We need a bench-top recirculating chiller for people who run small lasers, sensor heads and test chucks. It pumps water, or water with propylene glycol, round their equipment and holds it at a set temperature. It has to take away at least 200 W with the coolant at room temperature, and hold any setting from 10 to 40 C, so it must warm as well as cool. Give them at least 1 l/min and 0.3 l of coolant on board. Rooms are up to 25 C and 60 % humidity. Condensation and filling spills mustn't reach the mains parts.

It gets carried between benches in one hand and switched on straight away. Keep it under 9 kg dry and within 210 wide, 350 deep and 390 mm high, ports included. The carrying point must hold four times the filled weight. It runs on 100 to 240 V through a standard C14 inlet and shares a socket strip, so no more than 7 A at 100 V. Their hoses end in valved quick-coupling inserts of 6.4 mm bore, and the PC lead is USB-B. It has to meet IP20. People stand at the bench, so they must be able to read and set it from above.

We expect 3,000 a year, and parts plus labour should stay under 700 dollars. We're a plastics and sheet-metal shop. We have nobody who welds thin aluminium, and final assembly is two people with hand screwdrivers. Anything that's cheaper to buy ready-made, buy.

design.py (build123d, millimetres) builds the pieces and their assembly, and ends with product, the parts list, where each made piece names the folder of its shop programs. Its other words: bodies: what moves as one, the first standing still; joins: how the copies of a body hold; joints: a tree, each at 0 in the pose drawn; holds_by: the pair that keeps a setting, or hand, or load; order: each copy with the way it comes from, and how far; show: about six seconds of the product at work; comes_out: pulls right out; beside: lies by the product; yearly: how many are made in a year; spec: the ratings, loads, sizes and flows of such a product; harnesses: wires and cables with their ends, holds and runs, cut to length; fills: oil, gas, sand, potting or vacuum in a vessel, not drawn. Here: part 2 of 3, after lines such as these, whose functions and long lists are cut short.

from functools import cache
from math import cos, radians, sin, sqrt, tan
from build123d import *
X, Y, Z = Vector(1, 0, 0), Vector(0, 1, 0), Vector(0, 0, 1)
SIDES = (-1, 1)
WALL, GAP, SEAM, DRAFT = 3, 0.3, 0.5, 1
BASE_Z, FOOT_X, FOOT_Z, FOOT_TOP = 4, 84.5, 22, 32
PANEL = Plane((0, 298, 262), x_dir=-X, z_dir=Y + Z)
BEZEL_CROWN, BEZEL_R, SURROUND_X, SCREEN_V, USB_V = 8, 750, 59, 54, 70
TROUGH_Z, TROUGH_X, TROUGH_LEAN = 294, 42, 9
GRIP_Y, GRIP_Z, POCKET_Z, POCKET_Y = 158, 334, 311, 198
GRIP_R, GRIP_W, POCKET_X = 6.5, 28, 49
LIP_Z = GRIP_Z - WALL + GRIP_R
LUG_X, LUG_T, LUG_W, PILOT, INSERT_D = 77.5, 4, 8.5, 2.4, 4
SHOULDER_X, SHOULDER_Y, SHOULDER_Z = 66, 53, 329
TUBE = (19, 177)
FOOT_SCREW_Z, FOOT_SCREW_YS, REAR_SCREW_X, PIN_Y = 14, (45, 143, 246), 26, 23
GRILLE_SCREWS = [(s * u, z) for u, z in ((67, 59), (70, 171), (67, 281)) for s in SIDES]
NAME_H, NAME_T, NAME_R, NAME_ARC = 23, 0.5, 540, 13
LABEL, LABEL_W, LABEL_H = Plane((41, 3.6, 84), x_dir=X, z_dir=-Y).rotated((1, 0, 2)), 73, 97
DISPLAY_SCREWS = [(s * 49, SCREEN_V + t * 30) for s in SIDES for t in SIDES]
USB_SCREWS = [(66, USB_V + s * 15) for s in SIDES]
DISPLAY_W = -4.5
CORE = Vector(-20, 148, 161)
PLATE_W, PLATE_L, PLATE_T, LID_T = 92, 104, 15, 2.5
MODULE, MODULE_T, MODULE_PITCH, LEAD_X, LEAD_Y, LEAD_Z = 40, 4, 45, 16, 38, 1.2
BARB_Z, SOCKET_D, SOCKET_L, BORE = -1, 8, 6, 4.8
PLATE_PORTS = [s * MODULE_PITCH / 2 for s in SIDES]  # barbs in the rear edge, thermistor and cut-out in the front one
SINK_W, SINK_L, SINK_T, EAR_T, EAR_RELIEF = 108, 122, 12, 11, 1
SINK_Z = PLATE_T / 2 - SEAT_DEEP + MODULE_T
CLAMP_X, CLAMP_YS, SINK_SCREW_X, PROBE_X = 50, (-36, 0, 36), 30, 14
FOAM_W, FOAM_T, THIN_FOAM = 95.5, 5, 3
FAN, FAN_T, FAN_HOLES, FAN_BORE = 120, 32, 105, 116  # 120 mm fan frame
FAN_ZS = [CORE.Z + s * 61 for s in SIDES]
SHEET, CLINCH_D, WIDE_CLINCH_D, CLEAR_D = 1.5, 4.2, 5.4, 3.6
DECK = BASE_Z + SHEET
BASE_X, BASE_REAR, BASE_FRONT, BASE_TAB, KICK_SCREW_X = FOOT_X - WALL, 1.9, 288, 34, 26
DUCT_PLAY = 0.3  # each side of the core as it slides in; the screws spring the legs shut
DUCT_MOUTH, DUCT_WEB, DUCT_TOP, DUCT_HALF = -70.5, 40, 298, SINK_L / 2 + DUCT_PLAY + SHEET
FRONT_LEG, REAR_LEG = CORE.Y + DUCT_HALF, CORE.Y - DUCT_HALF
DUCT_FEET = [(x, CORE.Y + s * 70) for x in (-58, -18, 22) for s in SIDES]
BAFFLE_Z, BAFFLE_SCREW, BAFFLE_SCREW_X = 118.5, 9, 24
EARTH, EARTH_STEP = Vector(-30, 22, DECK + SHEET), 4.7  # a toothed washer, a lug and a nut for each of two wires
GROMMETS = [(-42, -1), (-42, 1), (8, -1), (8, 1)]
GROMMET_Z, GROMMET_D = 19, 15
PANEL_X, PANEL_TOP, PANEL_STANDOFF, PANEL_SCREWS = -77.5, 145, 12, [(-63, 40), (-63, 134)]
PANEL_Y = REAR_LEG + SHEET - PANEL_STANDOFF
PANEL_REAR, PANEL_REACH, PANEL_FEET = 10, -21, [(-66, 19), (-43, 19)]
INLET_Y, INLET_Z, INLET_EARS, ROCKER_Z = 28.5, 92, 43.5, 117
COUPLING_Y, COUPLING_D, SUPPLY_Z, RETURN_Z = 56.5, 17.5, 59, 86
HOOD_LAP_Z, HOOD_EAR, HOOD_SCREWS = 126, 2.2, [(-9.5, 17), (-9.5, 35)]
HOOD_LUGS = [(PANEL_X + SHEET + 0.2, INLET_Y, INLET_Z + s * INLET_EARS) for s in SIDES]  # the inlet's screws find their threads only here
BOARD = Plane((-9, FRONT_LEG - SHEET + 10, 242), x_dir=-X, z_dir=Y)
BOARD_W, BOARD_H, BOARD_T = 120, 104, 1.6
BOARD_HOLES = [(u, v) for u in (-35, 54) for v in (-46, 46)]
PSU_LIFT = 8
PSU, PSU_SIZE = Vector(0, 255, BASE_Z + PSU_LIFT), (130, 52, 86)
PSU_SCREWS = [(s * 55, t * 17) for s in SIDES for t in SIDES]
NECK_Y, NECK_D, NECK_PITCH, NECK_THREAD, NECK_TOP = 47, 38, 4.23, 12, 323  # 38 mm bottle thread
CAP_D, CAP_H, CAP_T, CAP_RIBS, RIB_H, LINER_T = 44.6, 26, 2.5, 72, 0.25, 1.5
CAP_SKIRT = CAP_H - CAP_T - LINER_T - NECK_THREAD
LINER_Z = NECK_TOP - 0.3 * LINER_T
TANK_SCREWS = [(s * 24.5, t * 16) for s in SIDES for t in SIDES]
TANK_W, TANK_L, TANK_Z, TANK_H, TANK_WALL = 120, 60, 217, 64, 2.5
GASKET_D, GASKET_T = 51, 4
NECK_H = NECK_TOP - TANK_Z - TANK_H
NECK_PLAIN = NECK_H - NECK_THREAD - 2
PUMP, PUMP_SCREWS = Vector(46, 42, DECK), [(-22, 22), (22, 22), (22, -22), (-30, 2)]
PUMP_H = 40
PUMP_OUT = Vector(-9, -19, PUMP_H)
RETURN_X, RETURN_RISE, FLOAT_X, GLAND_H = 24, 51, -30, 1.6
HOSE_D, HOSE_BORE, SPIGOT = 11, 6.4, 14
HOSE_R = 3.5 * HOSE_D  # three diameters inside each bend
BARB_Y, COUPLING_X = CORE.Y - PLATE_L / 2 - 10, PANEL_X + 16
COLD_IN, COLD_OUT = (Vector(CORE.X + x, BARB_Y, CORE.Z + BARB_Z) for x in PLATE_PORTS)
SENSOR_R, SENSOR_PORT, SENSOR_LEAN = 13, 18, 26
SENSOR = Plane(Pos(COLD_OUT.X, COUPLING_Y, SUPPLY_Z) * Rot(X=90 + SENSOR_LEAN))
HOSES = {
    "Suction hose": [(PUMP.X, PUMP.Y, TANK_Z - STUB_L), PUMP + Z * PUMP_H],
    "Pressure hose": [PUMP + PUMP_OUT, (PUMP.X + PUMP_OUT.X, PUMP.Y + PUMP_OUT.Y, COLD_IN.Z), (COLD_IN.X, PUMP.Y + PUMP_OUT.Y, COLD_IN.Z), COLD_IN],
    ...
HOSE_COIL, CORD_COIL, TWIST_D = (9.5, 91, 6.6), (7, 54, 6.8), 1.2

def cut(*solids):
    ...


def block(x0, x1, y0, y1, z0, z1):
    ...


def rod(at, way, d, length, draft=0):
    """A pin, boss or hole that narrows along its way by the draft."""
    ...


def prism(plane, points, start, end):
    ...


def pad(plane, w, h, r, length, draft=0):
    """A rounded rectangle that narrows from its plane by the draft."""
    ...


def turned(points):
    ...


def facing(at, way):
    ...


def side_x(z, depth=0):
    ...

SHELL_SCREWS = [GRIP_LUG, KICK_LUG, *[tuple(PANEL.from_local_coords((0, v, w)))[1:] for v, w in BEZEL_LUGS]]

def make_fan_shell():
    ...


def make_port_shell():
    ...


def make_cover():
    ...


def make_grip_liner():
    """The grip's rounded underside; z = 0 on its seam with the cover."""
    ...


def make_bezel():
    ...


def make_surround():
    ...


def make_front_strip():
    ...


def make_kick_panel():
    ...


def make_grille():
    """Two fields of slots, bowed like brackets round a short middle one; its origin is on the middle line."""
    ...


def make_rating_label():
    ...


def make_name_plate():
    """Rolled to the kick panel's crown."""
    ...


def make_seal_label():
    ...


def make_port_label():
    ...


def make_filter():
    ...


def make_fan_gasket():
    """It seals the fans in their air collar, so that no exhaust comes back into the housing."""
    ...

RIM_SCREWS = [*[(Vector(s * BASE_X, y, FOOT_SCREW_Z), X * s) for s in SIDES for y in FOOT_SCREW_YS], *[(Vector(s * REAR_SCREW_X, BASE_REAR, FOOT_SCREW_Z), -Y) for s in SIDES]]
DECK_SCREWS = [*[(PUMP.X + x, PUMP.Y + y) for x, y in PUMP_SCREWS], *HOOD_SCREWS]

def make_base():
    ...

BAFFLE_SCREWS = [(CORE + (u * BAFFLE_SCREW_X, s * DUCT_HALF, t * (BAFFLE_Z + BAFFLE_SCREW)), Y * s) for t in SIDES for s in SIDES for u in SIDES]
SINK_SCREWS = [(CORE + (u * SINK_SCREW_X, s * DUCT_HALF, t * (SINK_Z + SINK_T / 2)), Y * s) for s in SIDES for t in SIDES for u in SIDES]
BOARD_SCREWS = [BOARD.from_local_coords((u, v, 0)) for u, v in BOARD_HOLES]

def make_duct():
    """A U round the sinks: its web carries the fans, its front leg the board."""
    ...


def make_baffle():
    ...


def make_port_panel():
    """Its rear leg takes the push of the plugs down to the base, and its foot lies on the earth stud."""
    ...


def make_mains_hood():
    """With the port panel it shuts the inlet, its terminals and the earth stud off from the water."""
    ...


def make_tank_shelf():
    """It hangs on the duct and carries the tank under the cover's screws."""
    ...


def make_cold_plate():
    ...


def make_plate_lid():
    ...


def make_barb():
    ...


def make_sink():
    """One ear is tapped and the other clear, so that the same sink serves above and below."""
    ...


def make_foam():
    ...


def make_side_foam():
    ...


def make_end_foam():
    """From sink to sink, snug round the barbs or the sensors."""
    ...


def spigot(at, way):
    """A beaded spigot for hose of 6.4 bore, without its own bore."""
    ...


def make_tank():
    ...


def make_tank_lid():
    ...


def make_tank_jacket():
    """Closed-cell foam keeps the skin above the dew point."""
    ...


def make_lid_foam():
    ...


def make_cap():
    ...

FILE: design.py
def make_cap_liner():
    """Air, but no water, passes its face and leaves by the grooves in its back and the cap's thread."""
    with BuildPart() as p:
        with BuildSketch():
            Circle((NECK_D + 0.5) / 2)
        extrude(amount=LINER_T)
        with BuildSketch(Plane.XY.offset(LINER_T)), PolarLocations(0, 2, 45, 180):
            Rectangle(CAP_D, 0.8)
        extrude(amount=-0.3, mode=Mode.SUBTRACT)
    return p.part


def make_neck_gasket():
    """It keeps spills out of the housing."""
    return make_ring(NECK_D + 0.6, GASKET_D, GASKET_T)


def tube(points, bore, d):
    with BuildPart() as p:
        with BuildLine() as path:
            FilletPolyline(points, radius=HOSE_R) if len(points) > 2 else Line(points)
        with BuildSketch(Plane(points[0], z_dir=Vector(points[1]) - points[0])):
            Circle(d / 2)
            Circle(bore / 2, mode=Mode.SUBTRACT)
        sweep(path=path.wire())
    return p.part


def make_hose(name):
    return tube(HOSES[name], HOSE_BORE, HOSE_D)


def clamp_places(name):
    ends = [(Vector(a), (Vector(b) - a).normalized()) for a, b in (HOSES[name][:2], HOSES[name][:-3:-1])]
    return [facing(at + way * 2.5, way) for at, way in ends]


def make_lagging(name):
    """It covers the hose and its clamps, and runs on over a barb to the cold plate's foam."""
    with BuildPart() as p:
        add(tube([at + Y * FOAM_T if at in (COLD_IN, COLD_OUT) else at for at in map(Vector, HOSES[name])], HOSE_D, HOSE_D + 2 * FOAM_T))
        cut(*[place * block(0, 8.5, -2.8, 2.8, 0, 5) for place in clamp_places(name)])  # where the clamps' ears sink in
    return p.part


# ---------------------------------------------------------------- bought parts

def make_ring(bore, d, t):
    with BuildPart() as p:
        with BuildSketch():
            Circle(d / 2)
            Circle(bore / 2, mode=Mode.SUBTRACT)
        extrude(amount=t)
    return p.part


def hexagon(flats, z0, z1):
    return prism(Plane.XY, [(flats / sqrt(3) * cos(radians(a)), flats / sqrt(3) * sin(radians(a))) for a in range(0, 360, 60)], z0, z1)


def make_nut(d, flats, t):
    with BuildPart() as p:
        add(hexagon(flats, 0, t))
        cut(rod((0, 0, 0), Z, d, t))
    return p.part


def make_screw(d, length, head="pan", pointed=False):
    r = d / 2
    tip = [(0, -length), (0.2 * r, -length), (r, 0.8 * d - length)] if pointed else [(0, -length), (0.77 * r, -length), (r, 0.12 * d - length)]
    top = {"pan": [(r, 0), (1.88 * r, 0), (1.88 * r, 0.4 * d), (1.15 * r, 0.8 * d), (0, 0.8 * d)], "flat": [(r, -r), (d, 0), (0, 0)], "cap": [(r, 0), (1.75 * r, 0), (1.75 * r, d), (0, d)]}[head]
    with BuildPart() as p:
        add(turned(tip + top))
        with BuildSketch(Plane.XY.offset(top[-1][1])):
            if head == "cap":
                RegularPolygon(0.375 * d, 6, major_radius=False)
            else:
                Rectangle(0.9 * d, 0.22 * d)
                Rectangle(0.22 * d, 0.9 * d)
        extrude(amount=-0.4 * d, mode=Mode.SUBTRACT)
    return p.part


def make_ear_clamp():
    """As closed: the hose's wall is squeezed by a fifth."""
    with BuildPart() as p:
        with BuildSketch():
            Circle(5.7)
            with Locations((6.5, 0)):
                RectangleRounded(4, 5.5, 1.2)
            Circle(5.2, mode=Mode.SUBTRACT)
            with Locations((7, 0)):
                RectangleRounded(2, 4.5, 0.7, mode=Mode.SUBTRACT)
        extrude(amount=5)
    return p.part


def make_turned(*points):
    with BuildPart() as p:
        add(turned(points))
    return p.part


def make_module():
    """Hot side up, both leads toward +y."""
    with BuildPart() as p:
        Box(MODULE, MODULE, MODULE_T)
        add([rod((s * LEAD_X, 0, LEAD_Z), Y, 1.5, LEAD_Y) for s in SIDES])
    return p.part


def make_fan():
    with BuildPart() as p:
        with BuildSketch():
            RectangleRounded(FAN, FAN, 6)
            Circle(FAN_BORE / 2, mode=Mode.SUBTRACT)
            with GridLocations(FAN_HOLES, FAN_HOLES, 2, 2):
                Circle(2.15, mode=Mode.SUBTRACT)
        extrude(amount=FAN_T)
        with BuildSketch(Plane.XY.offset(FAN_T)):
            Circle(22)
            Rectangle(FAN, 4, rotation=45)
            Rectangle(FAN, 4, rotation=-45)
        extrude(amount=-3)
        add(rod((0, 0, FAN_T), -Z, 8, 26))
    return p.part


def make_fan_rotor():
    with BuildPart() as blade:
        with BuildSketch(Plane.YZ.offset(15)):
            with Locations((0, FAN_T / 2 - 1)):
                Rectangle(FAN_T - 4, 1.6, rotation=-52)
        extrude(amount=40)
    with BuildPart() as p:
        add(rod((0, 0, 2), Z, 44, FAN_T - 5.5))
        add([Rot(Z=k * 360 / 7) * blade.part for k in range(7)])
        cut(rod((0, 0, FAN_T), -Z, 8.1, 26.1))
    return p.part


def make_pump():
    """Both ports point up, so that air leaves the impeller by itself."""
    with BuildPart() as p:
        with BuildSketch():
            with Locations((-4, 0)):
                RectangleRounded(62, 54, 5)
            with Locations(PUMP_SCREWS):
                Circle(CLEAR_D / 2, mode=Mode.SUBTRACT)
        extrude(amount=2.5)
        add(turned([(0, 0), (24, 0), (24, 20), (26, 20), (26, 36), (25, PUMP_H - 1), (0, PUMP_H - 1)]))
        add([spigot(at, Z) for at in (Z * PUMP_H, PUMP_OUT)])
        cut(rod((0, 0, 24), Z, 48, 8))  # the impeller's chamber
        cut(*[rod(at - Z * 10, Z, BORE, 30) for at in (Z * PUMP_H, PUMP_OUT)])
    return p.part


def make_flow_sensor():
    """In along y and out along -x; its turbine and wetted thermistor are left out."""
    with BuildPart() as p:
        Cylinder(SENSOR_R, 16)
        for way in (Y, -X):
            add([rod((0, 0, 0), way, 10, SENSOR_PORT), spigot(way * SENSOR_PORT, way)])
        Cylinder(SENSOR_R - 3, 10, mode=Mode.SUBTRACT)
        cut(*[rod(way * 8, way, BORE, SENSOR_PORT + SPIGOT) for way in (Y, -X)])
    return p.part


def make_coupling():
    """A panel-mount body with a thumb latch, for inserts of 6.4 nominal bore; z = 0 on the panel."""
    with BuildPart() as p:
        add([hexagon(20.6, 0, 4), rod((0, 0, 0), Z, 20, 22), rod((0, 0, 0), -Z, COUPLING_D, 15), spigot((0, 0, PANEL_X - COUPLING_X), -Z)])
        add(pad(Plane((0, 7, 15), x_dir=X, z_dir=Y), 13, 9, 4, 5.3))
        cut(rod((0, 0, 22), -Z, 12, 18), rod((0, 0, 22), -Z, BORE, 55))
    return p.part


def make_float_switch():
    return make_turned((0, -15), (4, -15), (4, 0), (8, 0), (8, 3), (3.5, 3), (3.5, 6), (10, 6), (10, 22), (3.5, 22), (3.5, 30), (6, 30), (6, 31.5), (0, 31.5))


def make_inlet():
    """IEC 60320 C14 socket, fuse drawer and switch well, from the bottom up; z = 0 on the panel."""
    with BuildPart() as p:
        add([pad(Plane.XY, 29, 76, 2, 2.5), pad(Plane.XY, 12, 2 * INLET_EARS + 9, 4, 2.5), block(-13, 13, -36, 36, -30, 0)])
        cut(prism(Plane.XY, [(-12, -31), (12, -31), (12, -19), (8, -15), (-8, -15), (-12, -19)], -14, 3))
        add([block(x - 1, x + 1, y - 2, y + 2, -14, tip) for x, y, tip in ((-7, -25, -2), (7, -25, -2), (0, -21, 1))])  # earth leads
        add(pad(Plane((0, 0, 2.5)), 22, 15, 1, 1.5))
        cut(block(-8.2, 8.2, ROCKER_Z - INLET_Z - 10, ROCKER_Z - INLET_Z + 10, -7, 3))
        cut(*[rod((0, s * INLET_EARS, 0), Z, 3.4, 3) for s in SIDES])
        add([block(x - 0.4, x + 0.4, -33, -26.7, -38, -30) for x in (-9, 0, 9)])
    return p.part


def make_rocker():
    with BuildPart() as p:
        with BuildSketch(Plane.YZ):
            Polygon((-8, -3), (8, -3), (9, 7), (0, 4.5), (-9, 3.5), align=None)
        extrude(amount=8.1, both=True)
    return p.part


def make_supply():
    w, l, h = PSU_SIZE
    with BuildPart() as p:
        add([block(-w / 2, w / 2, -l / 2, l / 2, 0, h), block(-56, -28, 10, 22, h, h + 12), block(-10, 26, 10, 22, h, h + 12)])
        with BuildSketch(Plane((0, l / 2, h / 2), x_dir=X, z_dir=Y)):
            with GridLocations(9, 0, 12, 1):
                SlotOverall(60, 4, rotation=90)
        extrude(amount=-1, mode=Mode.SUBTRACT)
        cut(*[rod((x, y, 0), Z, 3, 6) for x, y in PSU_SCREWS])
    return p.part


def make_display():
    with BuildPart() as p:
        add([block(-53, 53, SCREEN_V - 35, SCREEN_V + 35, -1.6, 0), block(-7, 7, SCREEN_V - 30, SCREEN_V - 24, -8, 0)])
        cut(*[rod((u, v, 0), -Z, 3.4, 2) for u, v in DISPLAY_SCREWS])
    return p.part


def make_screen():
    with BuildPart() as p:
        add(block(-39, 39, SCREEN_V - 31, SCREEN_V + 31, 0, -DISPLAY_W - GAP))
    return p.part


def make_usb_port():
    with BuildPart() as p:
        add([block(56, 74, USB_V - 19, USB_V + 19, -1.6, 0), block(62, 78, USB_V - 6, USB_V + 6, -11, -1), block(56, 61, USB_V - 5, USB_V + 5, -8, -1)])
        cut(block(69, 78, USB_V - 4.2, USB_V + 4.2, -9.8, -2.2), *[rod((u, v, 0), -Z, 3.4, 2) for u, v in USB_SCREWS])
    return p.part


def make_probe(flats, height):
    """A thermistor or thermostat on an M4 stud, without its tags."""
    with BuildPart() as p:
        add([hexagon(flats, 0, height), rod((0, 0, 0), -Z, 4, 6)])
    return p.part


def make_tie_mount():
    with BuildPart() as p:
        add([block(-6, 6, -6, 6, 0, 1.2), block(-4, 4, -4, 4, 0, 4)])
        cut(block(-2, 2, -4, 4, 1.2, 2.8))
    return p.part


def make_board():
    with BuildPart() as p:
        with BuildSketch():
            Rectangle(BOARD_W, BOARD_H)
            with Locations(BOARD_HOLES):
                Circle(1.6, mode=Mode.SUBTRACT)
        extrude(amount=BOARD_T)
    return p.part


def hank(d, r, spread, turns, start, twist, before=(), after=()):
    """A hose or cord that is wound clockwise and lies on the floor, and the planes of its two ends."""
    rows = [(r + spread * cos(radians(150 + twist * k / 8)), d / 2 + spread * (1 + sin(radians(150 + twist * k / 8))), start - 45 * k) for k in range(round(turns * 8) + 1)]
    points = [Vector(x, 0, z).rotate(Axis.Z, turn) for x, z, turn in (*before, *rows, *after)]
    with BuildLine():
        first = arc = ThreePointArc(points[:3])
        for point in points[3:]:
            arc = TangentArc(arc @ 1, point, tangent=arc % 1)
        path = wire()
    body = Solid.sweep(Face(Wire.make_circle(d / 2, Plane(path @ 0, z_dir=path % 0))), path)
    return body, [Plane(at, x_dir=way.cross(Z), z_dir=way) for at, way in ((first @ 0, -(first % 0)), (arc @ 1, arc % 1))]


@cache
def hose_hank():
    return hank(*HOSE_COIL, 2.875, 250, 105, [(66, 19, 310), (77, 17, 282)], [(104, 14, 270)])


def make_outside_hose():
    body, ends = hose_hank()
    with BuildPart() as p:
        add(body)
        add([end * make_ring(HOSE_BORE, HOSE_COIL[0], SPIGOT) for end in ends])  # the bore, at its mouths only
    return p.part


def make_hose_insert():
    """The barb points to -z; the nose has a groove for the coupling's latch."""
    return make_turned((BORE / 2, -13), (3, -13), (3.5, -9), (3.3, -9), (3.3, 0), (8, 0), (8, 7), (5.95, 7), (5.95, 12), (5, 12), (5, 15), (5.95, 15), (5.95, 23), (5, 24.5), (BORE / 2, 24.5))


def make_mains_cord():
    body, (socket, plug) = hank(*CORD_COIL, 3.875, 13, 68, [(44, 30, 108), (43, 29, 85), (46, 22, 55)], [(62, 20, 15), (62, 28, -20), (62, 31, -40)])
    with BuildPart() as p:
        add(body)
        for end, length in ((socket, 12), (plug, 30)):
            add([rod(end.origin, end.z_dir, 9, 14, -6), pad(end.offset(14), 24, 17, 2, length)])
            add([rod(end.origin + end.z_dir * z, end.z_dir, 11 + z / 5, 1.5) for z in (3, 6.5, 10)])  # ribs of the strain relief
        add(prism(socket, [(-11.5, -7.7), (11.5, -7.7), (11.5, 3.8), (7.6, 7.7), (-7.6, 7.7), (-11.5, 3.8)], 26, 44))
        cut(*[socket * block(x - 1.2, x + 1.2, y - 2.5, y + 2.5, 28, 44) for x, y in ((-7, -2), (7, -2), (0, 2))])  # IEC 60320 C13
        add([plug * block(s * 6.35 - 0.75, s * 6.35 + 0.75, -6.3, 0, 44, 60) for s in SIDES] + [plug * rod((0, 5.5, 44), Z, 4.8, 20)])  # NEMA 5-15
    return p.part


def make_twist_tie(d, r, spread):
    """Round a coil's bundle, with its twisted ends."""
    loop = spread + d / 2 + TWIST_D / 3
    with BuildPart(Plane((r, 0, spread + d / 2), x_dir=X, z_dir=Y)) as p:
        Torus(loop, TWIST_D / 2)
        with Locations(Rot(Z=-50) * Pos(loop + 3, 0) * Rot(Y=90)):
            Cylinder(0.75 * TWIST_D, 7)
    return p.part


# ---------------------------------------------------------------- places

BANKS = [Pos(CORE) * Rot(Y=180), Pos(CORE)]
MODULES = [bank * Rot(Z=turn) * Pos(s * MODULE_PITCH / 2, MODULE_PITCH / 2, SINK_Z - MODULE_T / 2) for bank in BANKS for turn in (0, 180) for s in SIDES]
CLAMPS = [bank * Pos(-CLAMP_X, y, SINK_Z + EAR_T) for bank in BANKS for y in CLAMP_YS]
THERMISTORS = [CORE + (PLATE_PORTS[0], PLATE_L / 2, BARB_Z), CORE + (-PROBE_X, SINK_L / 2, SINK_Z + SINK_T / 2)]
CUTOUTS = [*[CORE + (PROBE_X, SINK_L / 2, s * (SINK_Z + SINK_T / 2)) for s in SIDES], CORE + (PLATE_PORTS[1], PLATE_L / 2, BARB_Z)]  # in series: both sinks and the cold plate
FANS = [Plane((DUCT_WEB + SHEET, CORE.Y, z), x_dir=Y, z_dir=X).location for z in FAN_ZS]
FAN_SCREWS = [place * Pos(s * FAN_HOLES / 2, t * FAN_HOLES / 2) for place in FANS for s in SIDES for t in SIDES]
PORTS = Plane((PANEL_X, 0, 0), x_dir=-Y, z_dir=-X).location
COUPLINGS = [PORTS * Pos(-COUPLING_Y, z) for z in (SUPPLY_Z, RETURN_Z)]
TANK, HANK, CORD = Pos(0, NECK_Y, TANK_Z), Pos(232, 88, 1), Pos(229, 101, 1)
DISPLAY = PANEL.location * Pos(Z=DISPLAY_W)
INSERTS = [*[facing((s * LUG_X, y, z), X * s) for s in SIDES for y, z in SHELL_SCREWS], *[Pos(s * SHOULDER_X, SHOULDER_Y, SHOULDER_Z) for s in SIDES],
           *[facing((s * side_x(z, WALL), CORE.Y + u, z), X * s) for s in SIDES for u, z in GRILLE_SCREWS], *[facing(at, -X) for at in HOOD_LUGS]]
TIES = {  # what each mount sticks to, and its plane with x along the wires
    **{name: ("Base-1", Plane((x, y, DECK), x_dir=Y, z_dir=Z)) for name, x, y in (("m1", -42, 58), ("m2", -42, CORE.Y), ("r3", 8, CORE.Y), ("p3", PUMP.X, 175), ("p4", PUMP.X, 112))},
    **{name: ("Duct-1", Plane((x, FRONT_LEG, z), x_dir=Z, z_dir=Y)) for name, x, z in (("m3", -42, 70), ("r1", -36, 122), ("r2", 8, 58))},
    **{name: ("Duct-1", Plane((x, REAR_LEG, z), x_dir=way, z_dir=-Y)) for name, x, z, way in (("r4", 8, 58, Z), ("r5", 16, 122, Z), ("p5", 30, 58, Z), ("p6", 30, 150, Z), ("p7", 0, 192, X))},
    **{name: ("Fan-1", Plane((48, CORE.Y + FAN / 2, z), x_dir=Z, z_dir=Y)) for name, z in (("p1", 140), ("p2", 58))},
    "d1": ("Display-1", Plane(DISPLAY * Pos(36, 42, -1.6) * Rot(X=180))),
}

if __name__ == "__main__":
    grille, baffle, barb, sink, foam, module = make_grille(), make_baffle(), make_barb(), make_sink(), make_foam(), make_module()
    cord_tie = make_twist_tie(*CORD_COIL)
    fan, fan_rotor, coupling, thermistor, tie_mount = make_fan(), make_fan_rotor(), make_coupling(), make_probe(7, 6), make_tie_mount()
    short_screw, long_screw, foot_screw, clamp_screw = make_screw(3, 6), make_screw(3, 8), make_screw(3, 8, "flat"), make_screw(4, 45, "cap")
    case_screw, fan_screw = make_screw(2.9, 9.5, pointed=True), make_screw(4, 35)
    grille_screw, tank_screw = make_screw(3, 8, "flat"), make_screw(2.5, 10, "flat", True)
    clinch_nut = make_turned((1.5, -0.9), (2.1, -0.9), (2.1, 0), (3.15, 0), (3.15, 1.5), (1.5, 1.5))
    pin_nut, fan_nut = (make_turned((2, -0.9), (2.7, -0.9), (2.7, 0), (3.95, 0), (3.95, 2), (2, 2)) for _ in range(2))
    earth_pin = make_turned((0, -6), (2, -6), (2, 0), (6, 0), (6, 3.5), (0, 3.5)) + hexagon(7, 3.5, 6.3)
    shoulder_washer = make_turned((2.05, -3), (2.45, -3), (2.45, 0), (4.5, 0), (4.5, 1), (2.05, 1))
    disc_spring = make_turned((2.15, 0.2), (4.5, 0), (4.5, 1), (2.15, 1.2))  # under 1.5 kN, for 1.4 MPa on the modules
    grommet = make_turned((5, -2.5), (9, -2.5), (9, -0.75), (7.5, -0.75), (7.5, 0.75), (9, 0.75), (9, 2.5), (5, 2.5))
    insert = make_turned((1.5, -4), (2, -4), (2, 0), (1.5, 0))
    foot = make_turned((0, -4), (8.4, -4), (10, 0), (0, 0))
    washer, hose_clamp, coupling_nut = make_ring(4.3, 9, 0.8), make_ear_clamp(), make_nut(COUPLING_D, 20.6, 4)
    earth_washer, earth_nut, thermostat = make_ring(4.3, 8, 0.5), make_nut(4, 7, 3.2), make_probe(10, 8)
    board_standoff, panel_standoff, spacer = make_ring(3, CLINCH_D, 10), make_ring(3, WIDE_CLINCH_D, PANEL_STANDOFF), make_ring(CLEAR_D, WIDE_CLINCH_D, PSU_LIFT)
    side_foam, end_foam, hose_insert, supply_screw = make_side_foam(), make_end_foam(), make_hose_insert(), make_screw(3, 12)
    assembly = Compound(children=[
        Location() * make_base(),  # Base-1
        Location() * make_port_shell(),  # Port shell-1
        Location() * make_fan_shell(),  # Fan shell-1
        Location() * make_cover(),  # Cover-1
        Pos(0, GRIP_Y + GAP + GRIP_W / 2, LIP_Z) * make_grip_liner(),  # Grip liner-1
        PANEL.location * make_bezel(),  # Bezel-1
        PANEL.location * make_surround(),  # Screen surround-1
        Location() * make_front_strip(),  # Front strip-1
        Location() * make_kick_panel(),  # Kick panel-1
        *[Pos(0, CORE.Y) * Rot(Z=turn) * grille for turn in (180, 0)],  # Grille
        Plane((CORE.X - SINK_W / 2, CORE.Y, CORE.Z), x_dir=Y, z_dir=-X).location * make_filter(),  # Air filter-1
        Plane((DUCT_WEB + SHEET + FAN_T, CORE.Y, CORE.Z), x_dir=Y, z_dir=X).location * make_fan_gasket(),  # Fan gasket-1
        LABEL.location * make_rating_label(),  # Rating label-1
        PORTS * Pos(-COUPLING_Y, ROCKER_Z) * make_port_label(),  # Port label-1
        Pos(0, 307.75, 76) * Rot(X=-93.4) * Pos(Z=-NAME_R) * Rot(Y=-NAME_ARC / 2 - 1.1) * Pos(Z=NAME_R) * make_name_plate(),  # Name plate-1
        facing((-FOOT_X, FOOT_SCREW_YS[1], FOOT_SCREW_Z), -X) * make_seal_label(),  # Seal label-1
        *[Pos(s * 68, y, BASE_Z) * foot for s in SIDES for y in (PUMP.Y, PSU.Y)],  # Foot
        Location() * make_duct(),  # Duct-1
        *[Pos(CORE) * Rot(X=turn) * Pos(Z=BAFFLE_Z) * baffle for turn in (180, 0)],  # Baffle
        Location() * make_port_panel(),  # Port panel-1
        Location() * make_mains_hood(),  # Mains hood-1
        Location() * make_tank_shelf(),  # Tank shelf-1
        Pos(CORE) * make_cold_plate(),  # Cold plate-1
        Pos(CORE) * Pos(Z=PLATE_T / 2 - LID_T) * make_plate_lid(),  # Cold plate lid-1
        *[facing(at + Y * 10, -Y) * barb for at in (COLD_IN, COLD_OUT)],  # Barb
        *[bank * Pos(Z=SINK_Z) * sink for bank in BANKS],  # Heat sink
        *[bank * Pos(Z=SINK_Z - FOAM_T) * foam for bank in BANKS],  # Foam surround
        *[Plane(CORE + X * s * PLATE_W / 2, x_dir=Y, z_dir=X * s).location * side_foam for s in SIDES],  # Side foam
        *[Plane(CORE + Y * s * PLATE_L / 2, x_dir=-X * s, z_dir=Y * s).location * end_foam for s in SIDES],  # End foam
        *[place * module for place in MODULES],  # Peltier module
        *[place * shoulder_washer for place in CLAMPS],  # Shoulder washer
        *[place * Pos(Z=1) * washer for place in CLAMPS],  # Washer
        *[place * Pos(Z=1.8) * disc_spring for place in CLAMPS],  # Disc washer
        *[place * Pos(Z=3) * clamp_screw for place in CLAMPS],  # Clamp screw
        *[facing(at, Y) * thermistor for at in THERMISTORS],  # Thermistor
        *[facing(at, Y) * thermostat for at in CUTOUTS[:2]],  # Thermostat
        facing(CUTOUTS[2], Y) * make_probe(10, 8),  # Plate thermostat-1
        *[place * fan for place in FANS],  # Fan
        *[place * fan_rotor for place in FANS],  # Fan rotor
        TANK * make_tank(),  # Tank-1
        TANK * Pos(Z=TANK_H) * make_tank_lid(),  # Tank lid-1
        TANK * make_tank_jacket(),  # Tank jacket-1
        TANK * Pos(Z=TANK_H + TANK_WALL) * make_lid_foam(),  # Lid foam-1
        Pos(0, NECK_Y, LINER_Z + LINER_T + CAP_T - CAP_H) * make_cap(),  # Cap-1
        Pos(0, NECK_Y, LINER_Z) * make_cap_liner(),  # Cap liner-1
        TANK * Pos(FLOAT_X, 0, TANK_WALL + GLAND_H) * make_float_switch(),  # Level switch-1
        TANK * Pos(FLOAT_X, 0, TANK_WALL + GLAND_H / 2) * Torus(5, 1),  # O-ring-1
        TANK * Pos(FLOAT_X, 0, -8) * make_nut(8, 13, 8),  # Level switch nut-1
        Pos(PUMP) * make_pump(),  # Pump-1
        SENSOR.location * make_flow_sensor(),  # Flow sensor-1
        Pos(0, NECK_Y, TROUGH_Z - WALL - GASKET_T) * make_neck_gasket(),  # Neck gasket-1
        Location() * make_hose("Suction hose"),  # Suction hose-1
        Location() * make_hose("Pressure hose"),  # Pressure hose-1
        Location() * make_hose("Supply hose"),  # Supply hose-1
        Location() * make_hose("Return hose"),  # Return hose-1
        Location() * make_hose("Outlet hose"),  # Outlet hose-1
        Location() * make_lagging("Suction hose"),  # Suction lagging-1
        Location() * make_lagging("Pressure hose"),  # Pressure lagging-1
        Location() * make_lagging("Supply hose"),  # Supply lagging-1
        Location() * make_lagging("Return hose"),  # Return lagging-1
        Location() * make_lagging("Outlet hose"),  # Outlet lagging-1
        *[place * hose_clamp for name in HOSES for place in clamp_places(name)],  # Hose clamp
        *[place * Rot(Z=90) * coupling for place in COUPLINGS],  # Coupling
        *[place * Rot(Z=90) * Pos(Z=-SHEET - 4) * coupling_nut for place in COUPLINGS],  # Coupling nut
        PORTS * Pos(-INLET_Y, INLET_Z) * make_inlet(),  # Mains inlet-1
        PORTS * Pos(-INLET_Y, ROCKER_Z) * make_rocker(),  # Rocker-1
        Pos(PSU) * make_supply(),  # Power supply-1
        BOARD.location * make_board(),  # Control board-1
        DISPLAY * make_display(),  # Display-1
        DISPLAY * make_screen(),  # Screen-1
        DISPLAY * make_usb_port(),  # USB port-1
        facing((-BASE_X, PIN_Y, FOOT_SCREW_Z), -X) * earth_pin,  # Bonding pin-1
        facing((SHEET - BASE_X, PIN_Y, FOOT_SCREW_Z), X) * pin_nut,  # Bonding nut-1
        Pos(EARTH - Z * 2 * SHEET) * make_turned((0, 0), (2, 0), (2, 14.5), (1.5, 15), (0, 15)),  # Earth stud-1
        *[Pos(EARTH + Z * k * EARTH_STEP) * earth_washer for k in (0, 1)],  # Earth washer
        *[Pos(EARTH + Z * (1.5 + k * EARTH_STEP)) * earth_nut for k in (0, 1)],  # Earth nut
        *[facing((x, CORE.Y + s * (DUCT_HALF - SHEET / 2), GROMMET_Z), Y) * grommet for x, s in GROMMETS],  # Grommet
        *[plane.location * tie_mount for _, plane in TIES.values()],  # Tie mount
        *[facing(at, -Y) * board_standoff for at in BOARD_SCREWS],  # Board standoff
        *[facing((x, PANEL_Y, z), Y) * panel_standoff for x, z in PANEL_SCREWS],  # Panel standoff
        *[Pos(PSU + (x, y, -PSU_LIFT)) * spacer for x, y in PSU_SCREWS],  # Supply spacer
        *[facing(at - way * SHEET, -way) * clinch_nut for at, way in RIM_SCREWS],  # Clinch nut
        *[Pos(x, y, DECK + SHEET) * clinch_nut for x, y in DUCT_FEET],  # Clinch nut
        *[facing((x, y, BASE_Z), -Z) * clinch_nut for x, y in DECK_SCREWS],  # Clinch nut
        *[facing(at - way * (2 * SHEET + DUCT_PLAY), -way) * clinch_nut for at, way in BAFFLE_SCREWS],  # Clinch nut
        *[Pos(x, y, DECK + SHEET) * clinch_nut for x, y in PANEL_FEET],  # Clinch nut
        *[facing(at + way * SHEET * (k in (4, 5)), way) * short_screw for k, (at, way) in enumerate(BAFFLE_SCREWS)],  # Short screw
        *[facing((x, y, BASE_Z), -Z) * short_screw for x, y in DUCT_FEET],  # Short screw
        *[Pos(x, y, DECK + HOOD_EAR) * short_screw for x, y in HOOD_SCREWS],  # Short screw
        *[facing(at + Y * BOARD_T, Y) * short_screw for at in BOARD_SCREWS],  # Short screw
        *[facing((x, PANEL_Y - SHEET, z), -Y) * short_screw for x, z in PANEL_SCREWS],  # Short screw
        *[Pos(PUMP + (x, y, 2.5)) * short_screw for x, y in PUMP_SCREWS],  # Short screw
        *[facing((x, y, BASE_Z), -Z) * short_screw for x, y in PANEL_FEET],  # Short screw
        *[place * Pos(Z=2.5) * short_screw for place in INSERTS[8:10]],  # Short screw
        *[facing(at, way) * long_screw for at, way in SINK_SCREWS],  # Long screw
        *[PORTS * Pos(-INLET_Y, INLET_Z + s * INLET_EARS, 2.5) * long_screw for s in SIDES],  # Long screw
        *[facing(PSU + (x, y, -PSU_LIFT), -Z) * supply_screw for x, y in PSU_SCREWS],  # Supply screw
        *[place * Pos(Z=-SHEET) * Rot(X=180) * fan_nut for place in FAN_SCREWS],  # Fan nut
        *[place * Pos(Z=FAN_T) * fan_screw for place in FAN_SCREWS],  # Fan screw
        *[facing(at + way * WALL, way) * foot_screw for at, way in RIM_SCREWS],  # Foot screw
        *[place * Pos(Z=-0.05) * insert for place in INSERTS],  # Insert
        *[place * Pos(Z=2.5) * short_screw for place in INSERTS[:8]],  # Shell screw
        facing((-2.5, *TUBE), -X) * case_screw,  # Case screw-1
        *[facing((s * KICK_SCREW_X, BASE_FRONT - SHEET, FOOT_SCREW_Z), -Y) * case_screw for s in SIDES],  # Case screw
        *[DISPLAY * facing((u, v, -1.6), -Z) * case_screw for u, v in DISPLAY_SCREWS + USB_SCREWS],  # Case screw
        *[facing((s * (side_x(z) - 0.3), CORE.Y + u, z), X * s) * grille_screw for s in SIDES for u, z in GRILLE_SCREWS],  # Grille screw
        *[Pos(x, NECK_Y + y, TROUGH_Z - 0.3) * tank_screw for x, y in TANK_SCREWS],  # Tank screw
        HANK * make_outside_hose(),  # Outside hose-1
        *[HANK * end.offset(SPIGOT).location * hose_insert for end in hose_hank()[1]],  # Hose insert
        HANK * Rot(Z=153) * make_twist_tie(*HOSE_COIL),  # Hose tie-1
        CORD * make_mains_cord(),  # Mains cord-1
        *[CORD * Rot(Z=turn) * cord_tie for turn in (58, 238)],  # Cord tie
    ])


# ---------------------------------------------------------------- product

def n(name, *numbers):
    """Copies by their numbers; (a, b) stands for a to b."""
    return [f"{name}-{k}" for item in numbers or [1] for k in (range(item[0], item[1] + 1) if isinstance(item, tuple) else [item])]


def put(copies, way=None, travel=25, **more):
    return {"put": copies, **({"from": list(way), "travel": travel} if way else {}), **more}


def with_inserts(piece):
    ways = [-X] * 4 + [X] * 4 + [Z] * 2 + [-X] * 6 + [X] * 6 + [-X] * 2
    return {"group": piece, "steps": [put(n(piece)), *[put(n("Insert", k), ways[k - 1]) for k in INSERTED[piece]]]}


def made(name, material, finish, **more):
    return {name: {"folder": name.lower().replace(" ", "_"), "material": material, "finish": finish, **more}}


def bought(name, what, finish=None, material=None, grams=None, **more):
    return {name: {key: value for key, value in dict(bought=what, finish=finish, material=material, grams=grams, **more).items() if value}}


def thread(d, pitch, start, end, male=True, at=(0, 0)):
    return {"male": male, "d": d, "pitch": pitch, "from": [*at, start], "to": [*at, end]}


def joined(how, copies, to):
    return [[copy, to, how] for copy in copies]


def end(on, by, at, out, **more):
    return {"on": on, "by": by, "at": list(at), "out": list(out), **{key: list(value) if isinstance(value, Vector) else value for key, value in more.items()}}


def plug(ref, **more):
    return {"board": "Control board-1", "ref": ref, **more}


def module_lead(k, side, by="lead"):
    plane = Plane(MODULES[k - 1])
    return end(f"Peltier module-{k}", by, plane.from_local_coords((side * LEAD_X, LEAD_Y, LEAD_Z)), plane.y_dir)

def harness(name, after, ends, runs, wires, **breakouts):
    holds = {key: {"at": list(at), "along": list(along)} for key, (at, along) in breakouts.items()}
    for k, (key, (_, plane)) in enumerate(TIES.items()):
        if any(key in (run["via"] if isinstance(run, dict) else run) for run in runs):
            holds[key] = {"tie": f"Tie mount-{k + 1}", "at": list(plane.offset(7.2 if name == "Mains" else 6).origin), "along": list(plane.x_dir)}
    return {"name": name, "after": after, "ends": ends, "holds": holds, "runs": runs, "wires": wires}


PLUS, MINUS = 1, -1  # the sides of a module's leads
STRING_AMPS = 5  # held by the controller, about 39 V; two strings pump about 240 W with the coolant at room temperature
HARNESSES = [
    harness("Mains", "Earth washer-1",
            {"inlet": end("Mains inlet-1", "spade 6.3", (PANEL_X + 32, INLET_Y, INLET_Z - 30), X, row=Y, pitch=9),
             "earth": end("Earth stud-1", "ring M4", EARTH + Z * 0.5, X.rotate(Axis.Z, 150), row=Z), "bond": end("Earth stud-1", "ring M4", EARTH + Z * (0.5 + EARTH_STEP), Y, row=Z, after="Earth washer-2"),
             "supply": end("Power supply-1", "ferrule", PSU + (-42, 10, 92), -Y, row=X, pitch=8)},
            [["inlet", 105, [-25, 18, 50], [-40, 20, 36], [-54, 30, 20], "earth"], ["inlet", 85, [-25, 32, 50], [-39, 35, 22], "m1"], ["bond", 30, "m1"],
             {"via": ["m1", 95, [-42, REAR_LEG, GROMMET_Z], "m2", 125, [-42, FRONT_LEG, GROMMET_Z], [-42, 223, 34], "m3"], "cover": "sleeve"}, ["m3", 76, [-42, 230, 108], "supply"]],
            [["PE", "inlet.1", "earth.1", "AWG18 green-yellow"], ["PE", "bond.1", "supply.3", "AWG18 green-yellow"],
             ["L", "inlet.2", "supply.1", "AWG18 brown", 6], ["N", "inlet.3", "supply.2", "AWG18 blue", 6]]),
    harness("48 V", "Power supply-1",
            {"supply": end("Power supply-1", "ferrule", PSU + (8, 10, 92), -Y, row=-X, pitch=8), "board": plug("J1")},
            [["supply", 124, [8, 240, 118], [0, 254, 175], "board"]],
            [[net, f"supply.{k + 1}", f"board.{k + 1}", f"AWG18 {colour}", 5.2] for k, (net, colour) in enumerate([("RTN", "black")] * 2 + [("VIN", "red")] * 2)]),
    harness("Front modules", "@engine", {"board": plug("J2", keyed="either fits"), "plus": module_lead(2, PLUS), "minus": module_lead(5, MINUS)},
            [["board", 70, [-52, 248, 195], "y"], ["y", 27, "plus"], ["y", 25, "minus"]],
            [["FRONT", "board.1", "plus.1", "AWG20 PTFE red", STRING_AMPS], ["OUTB", "board.2", "minus.1", "AWG20 PTFE black", STRING_AMPS]], y=((-58, 230, 163), Y)),
    harness("Rear modules", "@engine", {"board": plug("J3", keyed="either fits", fitted_in_place=True), "plus": module_lead(4, PLUS), "minus": module_lead(7, MINUS)},
            [["board", 95, [-38, 246, 180], "r1", 85, "r2", 115, [8, 221, 30], [8, FRONT_LEG, GROMMET_Z], "r3", 115, [8, REAR_LEG, GROMMET_Z], [8, 75, 30], "r4", 66, "r5"],
             ["r5", 35, [18, 79, 146], "plus"], ["r5", 58, [22, 76, 160], "minus"]],
            [["REAR", "board.1", "plus.1", "AWG20 PTFE red", STRING_AMPS], ["OUTB", "board.2", "minus.1", "AWG20 PTFE black", STRING_AMPS]]),
    # A link is two modules' own leads, cut short, soldered and sleeved
    *[harness(f"Link {a}-{b}", "@engine", {"minus": module_lead(a, MINUS), "plus": module_lead(b, PLUS, "solder")}, [["minus", length, "plus"]], [[f"LINK{a}", "minus.1", "plus.1", "AWG20 PTFE black", STRING_AMPS]])
      for a, b, length in ((2, 1, 20), (1, 6, 30), (6, 5, 20), (4, 3, 20), (3, 8, 30), (8, 7, 20))],
    *[harness(f"Fan {k}", "@engine", {"fan": end(f"Fan-{k}", "lead", (63, CORE.Y + FAN / 2, FAN_ZS[k - 1] + 45), Y), "board": plug(ref, keyed="either fits")}, [{"via": ["fan", length, point, "board"], "cover": "sleeve"}],
              [[net, f"fan.{pin + 1}", f"board.{pin + 1}", f"AWG26 {colour}", 0.6 * (pin < 2)] for pin, (net, colour) in enumerate((("GND", "black"), ("AUX", "red"), (f"TACH{3 - k}", "yellow"), ("FAN", "blue")))])
      for k, ref, length, point in ((1, "J5", 115, [58, 244, 205]), (2, "J4", 75, [56, 246, 258]))],
    harness("Pump and level", "@tank",
            {"board": plug("J6", fitted_in_place=True), "pump": end("Pump-1", "lead", PUMP + (0, 24, 10), Y), "level": end("Level switch-1", "lead", (FLOAT_X, NECK_Y, TANK_Z - 11), -Z),
             "flow": end("Flow sensor-1", "lead", SENSOR.origin + X * SENSOR_R, X)},
            [["board", 90, [46, 242, 186], "p1", 84, "p2", 80, [47, 208, 20], "p3", 65, "p4", 48, "pump"], ["p4", 75, [40, 82, 22], "p5", 94, "p6", 70, [26, 79, 186], "p7", 65, [-28, 62, 188], "level"],
             ["p5", 62, [31, 70, 76], [30, 59, 66], "flow"]],
            [["MOTOR", "board.1", "pump.1", "AWG22 red", 1.3], ["PUMP", "board.2", "pump.2", "AWG22 black", 1.3], ["LEVEL", "board.3", "level.1", "AWG24 white"], ["GND", "board.4", "level.2", "AWG24 white"],
             *[[net, f"board.{k + 5}", f"flow.{k + 1}", f"AWG26 {colour}", 0.02] for k, (net, colour) in enumerate((("+5V", "red"), ("FLOW", "yellow"), ("WATER", "blue"), ("GND", "black")))]]),
    harness("Sensors", "@engine",
            {"board": plug("J7"), "cold": end("Thermistor-1", "lead", THERMISTORS[0] + Y * 6, Y), "hot": end("Thermistor-2", "lead", THERMISTORS[1] + Y * 6, Y),
             **{name: end(f"Thermostat-{k + 1}", "solder", CUTOUTS[k] + Y * 8, Y, row=X, pitch=5) for k, name in enumerate(("lower", "upper"))}, "plate": end("Plate thermostat-1", "lead", CUTOUTS[2] + Y * 8, Y)},
            [["board", 62, [26, 243, 185], "y"], ["y", 74, "cold"], ["y", 60, "hot"], ["y", 37, "lower"], ["y", 37, "upper"], ["y", 36, "plate"]],
            [[net, a, b, f"AWG26 {colour}"] for net, a, b, colour in (
                ("COLD", "board.1", "cold.1", "blue"), ("GND", "board.2", "cold.2", "black"), ("HOT", "board.3", "hot.1", "orange"), ("GND", "board.4", "hot.2", "black"),
                ("AUX", "board.5", "lower.1", "grey"), ("CHAIN1", "lower.2", "plate.1", "grey"), ("CHAIN2", "plate.2", "upper.1", "grey"), ("DRIVE", "board.6", "upper.2", "grey"))], y=((10, 236, 161), X)),
    harness("Display", "@Cover",
            {"board": plug("J8"), "display": end("Display-1", "JST PH 4", PANEL.from_local_coords((0, SCREEN_V - 27, DISPLAY_W - 8)), -PANEL.z_dir, row=X),
             "usb": end("USB port-1", "JST PH 3", PANEL.from_local_coords((58.5, USB_V, DISPLAY_W - 8)), -PANEL.z_dir, row=PANEL.y_dir)},
            [["board", 115, [22, 258, 228], [4, 256, 240], "display"], ["board", 135, [6, 250, 228], [-12, 250, 250], [-18, 256, 284], "d1", 60, [-56, 244, 281], [-59, 233, 292], "usb"]],
            [[net, f"board.{k + 1}", to, f"AWG26 {colour}", 0.1] for k, (net, to, colour) in enumerate(
                (("AUX", "display.1", "red"), ("GND", "display.2", "black"), ("LCD_TX", "display.3", "white"), ("LCD_RX", "display.4", "green"), ("USB_TX", "usb.1", "white"), ("USB_RX", "usb.2", "green"), ("GND", "usb.3", "black")))]),
]
CASE, ALUMINIUM, BLACK, SILVER = "PC-ABS V0", "aluminium 5052-H32", "#23262c plastic", "#c4c4c2 plastic"
FAN_UNIT = "fan 120 x 32, 12 V 7 W, 4-wire PWM, 220 m3/h"
INLET_UNIT = "IEC 60320 C14 inlet 250 V 10 A with filter, two T6.3 A fuses and two-pole rocker switch, prewired"
DISPLAY_UNIT = "3.5 inch serial touch display with LED backlight, 12 V 1.2 W"
INSERTED = {"Cover": (1, 5), "Kick panel": (2, 6), "Bezel": (3, 4, 7, 8), "Port shell": (9, *range(11, 17)), "Fan shell": (10, *range(17, 23)), "Mains hood": (23, 24)}
LAGGINGS = [name.replace("hose", "lagging") for name in HOSES]
SPIGOTS = [("Tank-1", "Pump-1"), ("Pump-1", "Barb-1"), ("Barb-2", "Flow sensor-1"), ("Coupling-2", "Tank-1"), ("Flow sensor-1", "Coupling-1")]
UP = PANEL.z_dir

product = {
    "name": "Thermoelectric recirculating chiller",
    "yearly": 3000,
    "pieces": {
        **made("Port shell", CASE, BLACK),
        **made("Fan shell", CASE, BLACK),
        **made("Cover", CASE, "#a4a7aa plastic"),
        **made("Grip liner", CASE, "#a4a7aa plastic"),
        **made("Bezel", CASE, SILVER),
        **made("Screen surround", CASE, BLACK),
        **made("Front strip", CASE, BLACK),
        **made("Kick panel", CASE, SILVER),
        **made("Grille", CASE, BLACK),
        **made("Air filter", "foam", "black foam"),
        **made("Rating label", "PET", "white plastic"),
        **made("Seal label", "PET", "white plastic"),
        **made("Port label", "PET", "white plastic"),
        **made("Name plate", ALUMINIUM, "#33302f paint"),
        **made("Base", ALUMINIUM, "aluminium"),
        **made("Duct", ALUMINIUM, "aluminium"),
        **made("Baffle", ALUMINIUM, "aluminium"),
        **made("Port panel", ALUMINIUM, "black paint"),
        **made("Mains hood", CASE, BLACK),
        **made("Tank shelf", ALUMINIUM, "aluminium"),
        **made("Cold plate", "aluminium 6061-T6", "aluminium"),  # as bought; brazed and aged, it, its lid and the barbs yield at 170 MPa
        **made("Cold plate lid", "aluminium 6061-T6", "aluminium"),
        **made("Barb", "aluminium 6061-T6", "aluminium"),
        **made("Heat sink", "aluminium 6063-T6", "aluminium"),
        **made("Foam surround", "foam", "black foam"),
        **made("Side foam", "foam", "black foam"),
        **made("End foam", "foam", "black foam"),
        **made("Fan gasket", "foam", "black foam"),
        **made("Tank jacket", "foam", "black foam"),
        **made("Lid foam", "foam", "black foam"),
        **made("Tank", "PP", "#c9d3df plastic"),
        **made("Tank lid", "PP", "#c9d3df plastic", threads=[thread(NECK_D, NECK_PITCH, NECK_H, NECK_PLAIN)]),  # a bottle thread 1.2 deep here and in the cap
        **made("Cap", "PP", "white plastic", threads=[thread(NECK_D, NECK_PITCH, CAP_SKIRT, CAP_SKIRT + NECK_THREAD, False)]),
        **made("Control board", "FR4", "green plastic"),
        **made("Neck gasket", "foam", "black foam"),
        **{name: bought(name, "silicone hose 6.4 x 11, cut from the roll", "#dfe3e6 rubber", "silicone", tube=HOSE_D)[name] for name in HOSES},
        **{name: bought(name, "closed-cell pipe insulation 11 x 5, cut from the roll", "black foam", "foam")[name] for name in LAGGINGS},
        **bought("Cap liner", "venting liner for 38 mm caps, ePTFE membrane on grooved PE foam", "white foam", "foam"),
        **bought("Peltier module", "Peltier module 40 x 40 x 4, 127 couples, 17.5 V 8.5 A, sealed, with leads, lapped in sets to 0.01", "white ceramic", "alumina", 22),
        **bought("Fan", FAN_UNIT, "black plastic", "PBT-GF30 V0", 170),
        **bought("Fan rotor", FAN_UNIT, "black plastic", "PBT-GF30 V0", 75),
        **bought("Pump", "magnet-drive centrifugal pump 12 V 15 W, 0.8 bar, 6 l/min", "black plastic", "PPS-GF40", 220),
        **bought("Power supply", "enclosed medical power supply 100-240 V to 48 V 500 W, with its own fan", "aluminium", None, 650, threads=[thread(3, 0.5, 0, 6, False, at) for at in PSU_SCREWS]),
        **bought("Mains inlet", INLET_UNIT, "black plastic", "PA6-GF30 V0", 70),
        **bought("Rocker", INLET_UNIT, "#b0282a plastic", "PC V0", 3),
        **bought("Display", DISPLAY_UNIT, "green plastic", None, 35),
        **bought("Screen", DISPLAY_UNIT, "#3f78c0 plastic", None, 35),  # the glass of the same unit
        **bought("USB port", "USB-B to serial module, bus powered, 5 V 0.1 W", "black plastic", None, 8),
        **bought("Thermistor", "NTC thermistor probe 10k, M4 stud, with leads", "stainless steel", None, 2, threads=[thread(4, 0.7, 0, -6)]),
        **bought("Thermostat", "bimetal cut-out, opens at 70 C, M4 stud, solder tags", "black plastic", None, 6, threads=[thread(4, 0.7, 0, -6)]),
        **bought("Plate thermostat", "bimetal cut-out, opens at 55 C, sealed, M4 stud, with leads", "black plastic", None, 6, threads=[thread(4, 0.7, 0, -6)]),
        **bought("Flow sensor", "turbine flow sensor 0.3 to 6 l/min, 5 V, with wetted NTC 10k, barbs at 90 degrees, sealed leads", "white plastic", "acetal (POM)", 22),
        **bought("Level switch", "reed float switch, M8 stem, with leads", "white plastic", "PP", 8, threads=[thread(8, 1.25, -2, -15)]),
        **bought("Level switch nut", "plastic hexagon nut M8", "white plastic", "PP", 1, threads=[thread(8, 1.25, 0, 8, False)]),
        **bought("O-ring", "ORING 8x2", material="rubber EPDM"),
        **bought("Coupling", "valved panel-mount quick coupling, 6.4 bore, hose barb, 11/16-24", "white plastic", "acetal (POM)", 14, threads=[thread(COUPLING_D, 1.058, 0, -15)]),
        **bought("Coupling nut", "panel nut 11/16-24", "nickel", "brass C360", 5, threads=[thread(COUPLING_D, 1.058, 0, 4, False)]),
        **bought("Hose clamp", "stepless ear clamp 10.1 to 11.8", "stainless steel", "stainless steel 304", 1, flexible=True),
        **bought("Bonding pin", "brass bonding screw M4 with collar, for a ring lug under its head", "brass", "brass C360", 4.5, threads=[thread(4, 0.7, 0, -6)]),
        **bought("Bonding nut", "CLINCH M4"),
        **bought("Earth stud", "STUD M4x15"),
        **bought("Earth washer", "serrated lock washer DIN 6798 A, 4.3", "zinc steel", "spring steel", 0.15),
        **bought("Earth nut", "ISO4032 M4"),
        **bought("Grommet", "rubber grommet, hole 15, bore 10", "black rubber", "rubber EPDM", 1),
        **bought("Tie mount", "self-adhesive cable tie mount 12 x 12", "white plastic", "PA6", 0.4),
        **bought("Foot", "FOOT 20x4"),
        **bought("Clinch nut", "CLINCH M3"),
        **bought("Board standoff", "STANDOFF M3x10"),
        **bought("Panel standoff", "self-clinching standoff M3 x 12, heavy barrel 5.4", "zinc steel", grams=1.5, threads=[thread(3, 0.5, PANEL_STANDOFF, 0, False)]),
        **bought("Supply spacer", "self-clinching spacer 3.6 x 8, barrel 5.4", "zinc steel", grams=0.8),
        **bought("Shoulder washer", "insulating shoulder washer for M4", "brown plastic", "PPS-GF40", 0.2),
        **bought("Washer", "ISO7089 M4"),
        **bought("Disc washer", "conical spring washer DIN 6796, 4 mm", "blackened steel", "spring steel", 0.4),
        **bought("Clamp screw", "ISO4762 M4x45", "stainless steel"),
        **bought("Short screw", "ISO7045 M3x6"),  # this and the next are ordered with a nylon locking patch
        **bought("Long screw", "ISO7045 M3x8"),
        **bought("Shell screw", "ISO7045 M3x6", "blackened steel"),
        **bought("Insert", "INSERT M3x4"),
        **bought("Supply screw", "ISO7045 M3x12"),
        **bought("Fan screw", "ISO7045 M4x35"),
        **bought("Fan nut", "CLINCH M4"),
        **bought("Case screw", "TAPPING 2.9x9.5"),
        **bought("Foot screw", "countersunk cross-head screw ISO 7046 M3 x 8", "blackened steel", grams=0.5, threads=[thread(3, 0.5, -1.5, -8)]),
        **bought("Grille screw", "countersunk cross-head screw ISO 7046 M3 x 8", "blackened steel", grams=0.5, threads=[thread(3, 0.5, -1.5, -8)]),
        **bought("Tank screw", "countersunk thread-forming screw 2.5 x 10", "stainless steel", grams=0.4, threads=[thread(2.5, -1.12, -1.25, -10)]),
        **bought("Outside hose", "polyurethane hose 6.4 x 9.5, 1.7 m", "#a50f1c rubber", "rubber PU", 80),
        **bought("Hose insert", "valved coupling insert, 6.4 bore, hose barb", "white plastic", "acetal (POM)", 4),
        **bought("Mains cord", "mains cord set NEMA 5-15 to C13, 10 A", "black rubber", "PVC", 170),
        **bought("Hose tie", "plastic-coated twist tie, 100 long", "black plastic", "PVC", flexible=True),
        **bought("Cord tie", "plastic-coated twist tie, 100 long", "black plastic", "PVC", flexible=True),
    },
    "bodies": {"frame": ["Base-1"], "cap": ["Cap-1", "Cap liner-1"], "rocker": ["Rocker-1"], "lower rotor": ["Fan rotor-1"], "upper rotor": ["Fan rotor-2"]},
    "joins": [
        *joined("press", n("Clinch nut", (1, 8), (15, 20)) + n("Bonding nut") + n("Earth stud") + n("Supply spacer", (1, 4)), "Base-1"),  # nuts, stud and standoffs clinch themselves into the sheet
        *joined("press", n("Clinch nut", (21, 24)), "Baffle-1"),
        *joined("press", n("Clinch nut", (25, 28)), "Baffle-2"),
        *joined("press", n("Clinch nut", 29, 30), "Port panel-1"),
        *joined("press", n("Clinch nut", (9, 14)) + n("Fan nut", (1, 8)) + n("Board standoff", (1, 4)) + n("Panel standoff", 1, 2), "Duct-1"),
        *[join for piece, copies in INSERTED.items() for join in joined("press", n("Insert", *copies), f"{piece}-1")],  # knurled and melted in
        *joined("braze", n("Cold plate lid") + n("Barb", 1, 2), "Cold plate-1"),  # 4047 filler, as foil under the lid and a ring at each barb; a fixture holds them in the furnace
        *joined("weld", n("Tank lid"), "Tank-1"),  # hot plate
        *joined("glue", n("Foot", (1, 4)), "Base-1"),
        *[[f"Tie mount-{k + 1}", on, "glue"] for k, (on, _) in enumerate(TIES.values())],
        ["Foam surround-1", "Cold plate-1", "glue"],
        ["Foam surround-2", "Cold plate lid-1", "glue"],
        *joined("glue", n("Side foam", 1, 2) + n("End foam", 1, 2), "Cold plate-1"),
        *[["Fan gasket-1", fan, "glue"] for fan in n("Fan", 1, 2)],
        ["Grip liner-1", "Cover-1", "glue"],  # the hand presses it onto the ribs
        ["Port label-1", "Port panel-1", "glue"],
        ["Screen surround-1", "Bezel-1", "glue"],
        ["Rating label-1", "Fan shell-1", "glue"],
        ["Seal label-1", "Port shell-1", "glue"],
        ["Name plate-1", "Kick panel-1", "glue"],
        *[[f"{hose}-1", end, "clamp"] for hose, ends in zip(HOSES, SPIGOTS) for end in ends],
        *joined("press", n("Hose insert", 1, 2), "Outside hose-1"),
        ["Hose tie-1", "Outside hose-1", "tie"],
        *joined("tie", n("Cord tie", 1, 2), "Mains cord-1"),
        ["Cap liner-1", "Cap-1", "press"],  # it also lies behind the last turn of the thread
        *[join for k, hose in enumerate(HOSES) for join in joined("clamp", n("Hose clamp", 2 * k + 1, 2 * k + 2), f"{hose}-1")],
    ],
    "joints": [
        {"name": "cap", "type": "screw", "on": "frame", "moves": "cap", "at": [0, NECK_Y, NECK_TOP], "axis": [0, 0, 1], "pitch": NECK_PITCH, "range": [0, 2160], "comes_out": True},  # free after three turns, then lifted
        {"name": "switch", "type": "hinge", "on": "frame", "moves": "rocker", "at": [PANEL_X, INLET_Y, ROCKER_Z], "axis": [0, 1, 0], "range": [0, 22], "holds_by": ["Rocker-1", "Mains inlet-1"]},
        *[{"name": f"{which} fan", "type": "hinge", "on": "frame", "moves": f"{which} rotor", "at": [DUCT_WEB + 25, CORE.Y, z], "axis": [1, 0, 0]} for which, z in zip(("lower", "upper"), FAN_ZS)],
    ],
    "order": [
        put(n("Base")),
        put(n("Clinch nut", (1, 3)) + n("Bonding nut"), X),
        put(n("Clinch nut", (4, 6)), -X),
        put(n("Clinch nut", 7, 8), Y),
        put(n("Clinch nut", (15, 20)) + n("Earth stud") + n("Supply spacer", (1, 4)) + n("Foot", (1, 4)), -Z),
        put(n("Bonding pin"), -X),
        put(n("Tie mount", (1, 5)), Z),
        with_inserts("Kick panel"),
        put(["@Kick panel"], Y),
        put(n("Case screw", 2, 3), -Y),
